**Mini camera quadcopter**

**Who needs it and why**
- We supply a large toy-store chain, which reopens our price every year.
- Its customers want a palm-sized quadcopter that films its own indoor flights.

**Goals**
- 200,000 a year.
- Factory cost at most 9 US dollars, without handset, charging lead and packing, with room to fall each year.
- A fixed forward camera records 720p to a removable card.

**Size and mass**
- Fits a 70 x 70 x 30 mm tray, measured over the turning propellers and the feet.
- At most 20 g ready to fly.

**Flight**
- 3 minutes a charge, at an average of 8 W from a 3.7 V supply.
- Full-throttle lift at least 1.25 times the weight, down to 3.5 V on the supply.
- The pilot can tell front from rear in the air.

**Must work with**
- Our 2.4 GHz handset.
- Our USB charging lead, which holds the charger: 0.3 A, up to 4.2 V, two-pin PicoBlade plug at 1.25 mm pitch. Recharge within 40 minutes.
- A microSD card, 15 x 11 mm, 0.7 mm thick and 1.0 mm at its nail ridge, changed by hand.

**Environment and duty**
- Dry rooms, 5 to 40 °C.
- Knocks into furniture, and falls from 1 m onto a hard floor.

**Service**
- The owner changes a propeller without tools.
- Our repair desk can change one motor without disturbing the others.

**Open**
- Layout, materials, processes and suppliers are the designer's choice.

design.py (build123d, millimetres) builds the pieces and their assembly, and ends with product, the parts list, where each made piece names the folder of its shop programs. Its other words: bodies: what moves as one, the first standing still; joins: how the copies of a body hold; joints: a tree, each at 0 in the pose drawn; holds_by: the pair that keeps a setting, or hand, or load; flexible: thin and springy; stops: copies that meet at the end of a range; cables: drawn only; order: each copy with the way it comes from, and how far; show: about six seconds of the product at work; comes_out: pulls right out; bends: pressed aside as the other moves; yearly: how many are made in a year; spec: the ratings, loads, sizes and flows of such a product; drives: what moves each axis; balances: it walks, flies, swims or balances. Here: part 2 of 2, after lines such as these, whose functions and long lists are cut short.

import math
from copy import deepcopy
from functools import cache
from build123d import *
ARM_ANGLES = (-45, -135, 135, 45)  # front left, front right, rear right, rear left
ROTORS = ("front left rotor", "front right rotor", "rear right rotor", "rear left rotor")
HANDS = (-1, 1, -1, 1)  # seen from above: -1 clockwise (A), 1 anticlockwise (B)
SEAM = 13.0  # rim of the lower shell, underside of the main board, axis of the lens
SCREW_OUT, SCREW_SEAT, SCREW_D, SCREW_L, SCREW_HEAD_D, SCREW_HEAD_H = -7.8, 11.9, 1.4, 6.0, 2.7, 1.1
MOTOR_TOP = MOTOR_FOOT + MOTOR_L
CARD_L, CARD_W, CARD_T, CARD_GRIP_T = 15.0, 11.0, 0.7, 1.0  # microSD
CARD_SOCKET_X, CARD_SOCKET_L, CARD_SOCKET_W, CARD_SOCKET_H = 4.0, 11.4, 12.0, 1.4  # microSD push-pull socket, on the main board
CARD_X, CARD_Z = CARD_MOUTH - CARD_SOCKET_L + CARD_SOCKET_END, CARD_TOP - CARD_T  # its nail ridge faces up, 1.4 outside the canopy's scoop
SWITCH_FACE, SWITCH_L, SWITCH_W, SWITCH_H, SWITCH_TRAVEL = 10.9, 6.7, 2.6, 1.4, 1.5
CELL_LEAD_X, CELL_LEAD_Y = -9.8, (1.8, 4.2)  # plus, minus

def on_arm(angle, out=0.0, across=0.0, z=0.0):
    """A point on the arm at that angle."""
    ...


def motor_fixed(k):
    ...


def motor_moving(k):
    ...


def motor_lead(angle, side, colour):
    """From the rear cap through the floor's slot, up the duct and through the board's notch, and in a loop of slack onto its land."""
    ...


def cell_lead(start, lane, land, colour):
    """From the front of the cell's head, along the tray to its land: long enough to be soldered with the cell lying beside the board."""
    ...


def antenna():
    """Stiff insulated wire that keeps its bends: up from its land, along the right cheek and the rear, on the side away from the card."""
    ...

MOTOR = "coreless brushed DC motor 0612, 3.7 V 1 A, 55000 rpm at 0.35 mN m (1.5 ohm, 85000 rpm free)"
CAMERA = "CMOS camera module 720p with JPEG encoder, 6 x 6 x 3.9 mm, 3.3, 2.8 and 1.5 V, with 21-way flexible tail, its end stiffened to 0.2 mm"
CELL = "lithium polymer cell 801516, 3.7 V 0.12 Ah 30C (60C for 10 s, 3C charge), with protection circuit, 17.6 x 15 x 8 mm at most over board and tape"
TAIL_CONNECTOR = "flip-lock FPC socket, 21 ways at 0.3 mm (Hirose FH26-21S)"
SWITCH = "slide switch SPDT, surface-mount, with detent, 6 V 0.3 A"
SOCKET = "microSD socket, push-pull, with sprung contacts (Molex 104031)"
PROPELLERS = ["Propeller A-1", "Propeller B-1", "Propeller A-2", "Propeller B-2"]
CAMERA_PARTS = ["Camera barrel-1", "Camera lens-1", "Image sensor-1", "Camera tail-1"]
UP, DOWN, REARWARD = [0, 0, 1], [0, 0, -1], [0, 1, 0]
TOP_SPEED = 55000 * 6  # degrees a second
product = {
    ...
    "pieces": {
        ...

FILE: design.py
        "Motor winding": {"bought": MOTOR, "material": "copper", "finish": "copper", "grams": 0.18},
        "Camera barrel": {"bought": CAMERA, "material": "PC", "finish": "#1c1e26 plastic", "grams": 0.11},
        "Camera lens": {"bought": CAMERA, "material": "acrylic", "finish": "clear", "grams": 0.02},
        "Image sensor": {"bought": CAMERA, "material": "silicon", "finish": "black plastic", "grams": 0.04},
        "Camera tail": {"bought": CAMERA, "material": "polyimide", "finish": "#c8821e plastic", "grams": 0.01, "flexible": True},
        "Cell": {"bought": CELL, "material": "aluminium", "finish": "aluminium", "grams": 3.3},
        "Cell head": {"bought": CELL, "material": "polyimide", "finish": "#d9a21b plastic", "grams": 0.25},
        "Card socket": {"bought": SOCKET, "material": "stainless steel 304", "finish": "stainless steel", "grams": 0.23},
        "Card contacts": {"bought": SOCKET, "material": "phosphor bronze", "finish": "brass", "grams": 0.02, "flexible": True},
        "Stack socket": {"bought": "board-to-board socket, 12 ways at 0.4 mm, 2 mm stack (Hirose DF40C(2.0)-12DS)", "material": "PA6-GF30", "finish": "black plastic", "grams": 0.03},
        "Stack plug": {"bought": "board-to-board plug, 12 ways at 0.4 mm (Hirose DF40C-12DP)", "material": "PA6-GF30", "finish": "black plastic", "grams": 0.01},
        "Tail socket": {"bought": TAIL_CONNECTOR, "material": "PA6-GF30", "finish": "#eee6cf plastic", "grams": 0.04},
        "Tail lock": {"bought": TAIL_CONNECTOR, "material": "PA6-GF30", "finish": "black plastic", "grams": 0.01},
        "Memory card": {"bought": "microSD card 2 GB", "material": "PC", "finish": "black plastic", "grams": 0.25},
        "Charge socket": {"bought": "socket, 2 pins at 1.25 mm, 1 A (PicoBlade 53261-0271)", "material": "PA6", "finish": "#eee6cf plastic", "grams": 0.08},
        "Power switch": {"bought": SWITCH, "material": "stainless steel 304", "finish": "stainless steel", "grams": 0.05},
        "Power switch slider": {"bought": SWITCH, "material": "PA6", "finish": "#d8b077 plastic", "grams": 0.01},
        "Screw": {"bought": f"TAPPING {SCREW_D}x{SCREW_L:g}"},
    },
    "bodies": {
        "airframe": ["Lower shell-1"],
        **{name: motor_moving(k) + [PROPELLERS[k - 1]] for k, name in enumerate(ROTORS, 1)},
        "slider": ["Power switch slider-1"],
        "card": ["Memory card-1"],
    },
    "joins": [
        *[[f"Motor {part}-{k}", "Lower shell-1", "press"] for part in ("can", "cap") for k in range(1, 5)],  # on six crush ribs, not all round
        *[[name, f"Motor shaft-{k}", "press"] for k, name in enumerate(PROPELLERS, 1)],  # on three flats, not all round
        ["Power switch-1", "Main board-1", "solder"],
        ["Charge socket-1", "Main board-1", "solder"],
        ["Card socket-1", "Main board-1", "solder"],
        ["Stack socket-1", "Main board-1", "solder"],
        ["Stack plug-1", "Recorder board-1", "solder"],
        ["Tail socket-1", "Recorder board-1", "solder"],
        ["Stack plug-1", "Stack socket-1", "press"],  # by its sprung contacts, which are not drawn
        # The pads stick by their own adhesive faces
        ["Recorder pad-1", "Card socket-1", "glue"],
        ["Cell pad-1", "Cell-1", "glue"],
        ["Camera barrel-1", "Lower shell-1", "glue"],  # a dab of soft, peelable glue in the pocket
        ["Canopy-1", "Lower shell-1", "snap"],  # the catches keep the pod ends shut; the four screws clamp the shells on the board
    ],
    "joints": [
        # Each rotor is driven one way only, as HANDS says
        *[{"name": name, "type": "hinge", "on": "airframe", "moves": name, "at": on_arm(angle, z=MOTOR_TOP), "axis": UP} for name, angle in zip(ROTORS, ARM_ANGLES)],
        {"name": "power", "type": "slide", "on": "airframe", "moves": "slider", "at": [0, SWITCH_FACE, SEAM - SWITCH_H / 2], "axis": [1, 0, 0],
         "range": [0, SWITCH_TRAVEL], "holds_by": ["Power switch slider-1", "Power switch-1"]},
        {"name": "card", "type": "slide", "on": "airframe", "moves": "card", "at": [CARD_SOCKET_X, 0, CARD_Z], "axis": [1, 0, 0],
         "range": [0, CARD_L + 2], "comes_out": True, "holds_by": ["Memory card-1", "Card contacts-1"]},
    ],
    "stops": [
        {"joint": "power", "at": 0, "between": ["Power switch slider-1", "Power switch-1"]},
        {"joint": "power", "at": SWITCH_TRAVEL, "between": ["Power switch slider-1", "Power switch-1"]},
        {"joint": "card", "at": 0, "between": ["Memory card-1", "Card socket-1"]},
    ],
    "bends": [["Card contacts-1", "Memory card-1"]],
    # Estimates from the blade table, at 18 g: hover at 38000 rpm asks 0.17 mN m and 0.48 A; 55000 rpm asks 0.35 mN m and 0.9 A at 3.7 V.
    # On the sagging cell (0.24 ohm with its wiring) full throttle lifts 1.8 x the weight when full, and 1.3 x at 3.5 V.
    "drives": [{"joint": name, "by": [f"Motor can-{k}", f"Motor winding-{k}"], "rated": 0.0002, "peak": 0.0005, "speed": TOP_SPEED} for k, name in enumerate(ROTORS, 1)],
    "balances": True,
    # Rail VBAT: the cell, 3.7 V, good for 3.6 A, and 7.2 A for 10 s. It gives 2.1 A in hover and 3.4 A at full throttle, by two 0.8 mm leads and a 5 A fuse.
    # Rail VMOTOR: VBAT through the main MOSFET and a 10 milliohm shunt, to the four motors and lamps. The processor reads the shunt: it holds the rail
    #   to 4 A, and stops the motors within 0.1 s if they draw more than their throttle asks (2.5 A for a jammed one, 6.4 A for all four).
    # Rail VAUX: VBAT through a 0.75 A resettable fuse, to the charge socket and the second MOSFET.
    # Rail VSW: VAUX through the second MOSFET, 0.4 A, to the main board's regulator and, by the stack plug, to the recorder.
    # Rail 3V0, main board, 0.03 A: processor, radio, and the six-axis sensor on the processor's I2C; all work down to 2.4 V.
    # Rail 3V3, recorder, 0.3 A: a buck-boost converter holds it while the cell sags to 2.4 V. It feeds the recorder's processor,
    #   the card (back through the stack plug), and the camera by its tail, with regulators for 2.8 V and 1.5 V.
    # Motors: each has a low-side MOSFET (5.7 A) on a timer output, and two 0.4 mm leads (1 A) to the lands on top of its arm.
    # Stop: the slide switch works the gates of both supply MOSFETs, and so cuts drives and logic together.
    "cables": [
        *[motor_lead(angle, side, colour) for angle, hand in zip(ARM_ANGLES, HANDS) for side, colour in zip((hand, -hand), ("red", "blue") if hand < 0 else ("white", "black"))],
        cell_lead(-5.0, CELL_LEAD_X + 0.6, CELL_LEAD_Y[0], "red"),
        cell_lead(-6.2, CELL_LEAD_X - 0.5, CELL_LEAD_Y[1], "black"),
        antenna(),
    ],
    "order": [
        {"group": "recorder", "steps": [
            {"put": ["Recorder board-1"]},
            {"put": ["Stack plug-1"], "from": DOWN, "travel": 10},
            {"put": ["Tail socket-1"], "from": UP, "travel": 10}]},
        {"group": "chassis", "steps": [
            {"put": ["Main board-1"]},
            {"put": ["Charge socket-1", "Stack socket-1"], "from": UP, "travel": 10},
            {"put": ["Card socket-1", "Card contacts-1"], "from": UP, "travel": 10},
            {"put": ["Power switch-1", "Power switch slider-1"], "from": DOWN, "travel": 10}]},
        {"put": ["Lower shell-1"]},
        {"put": ["Cell-1", "Cell head-1"], "from": UP, "travel": 20},
        {"put": ["Cell pad-1"], "from": UP, "travel": 15},
        {"put": ["@chassis"], "from": UP, "travel": 20},
        *[{"put": motor_fixed(k) + motor_moving(k), "from": UP, "travel": 20} for k in range(1, 5)],
        {"put": ["Recorder pad-1"], "from": UP, "travel": 15},
        {"put": ["@recorder"], "from": UP, "travel": 20},
        {"put": CAMERA_PARTS, "from": UP, "travel": 15},
        {"put": ["Tail lock-1"], "from": UP, "travel": 5},  # it is flipped shut and pinches the tail on contacts that are not drawn
        {"put": ["Canopy-1"], "from": UP, "travel": 15},
        {"put": [f"Screw-{k}" for k in range(1, 5)], "from": DOWN, "travel": 20},
        {"put": PROPELLERS, "from": UP, "travel": 10},
        {"put": ["Memory card-1"], "from": [1, 0, 0], "travel": 30},
    ],
    "show": [
        {"move": {"power": SWITCH_TRAVEL}, "seconds": 0.6},
        {"light": True, "seconds": 0.6},
        {"move": {name: hand * 720 for name, hand in zip(ROTORS, HANDS)}, "seconds": 1.6},
        {"move": {name: hand * 4320 for name, hand in zip(ROTORS, HANDS)}, "seconds": 3.2, "steady": True},
    ],
    "spec": {"grams": 18, "volts": 3.7, "watts": 8, "run_hours": 0.05, "use": "toy"},
}
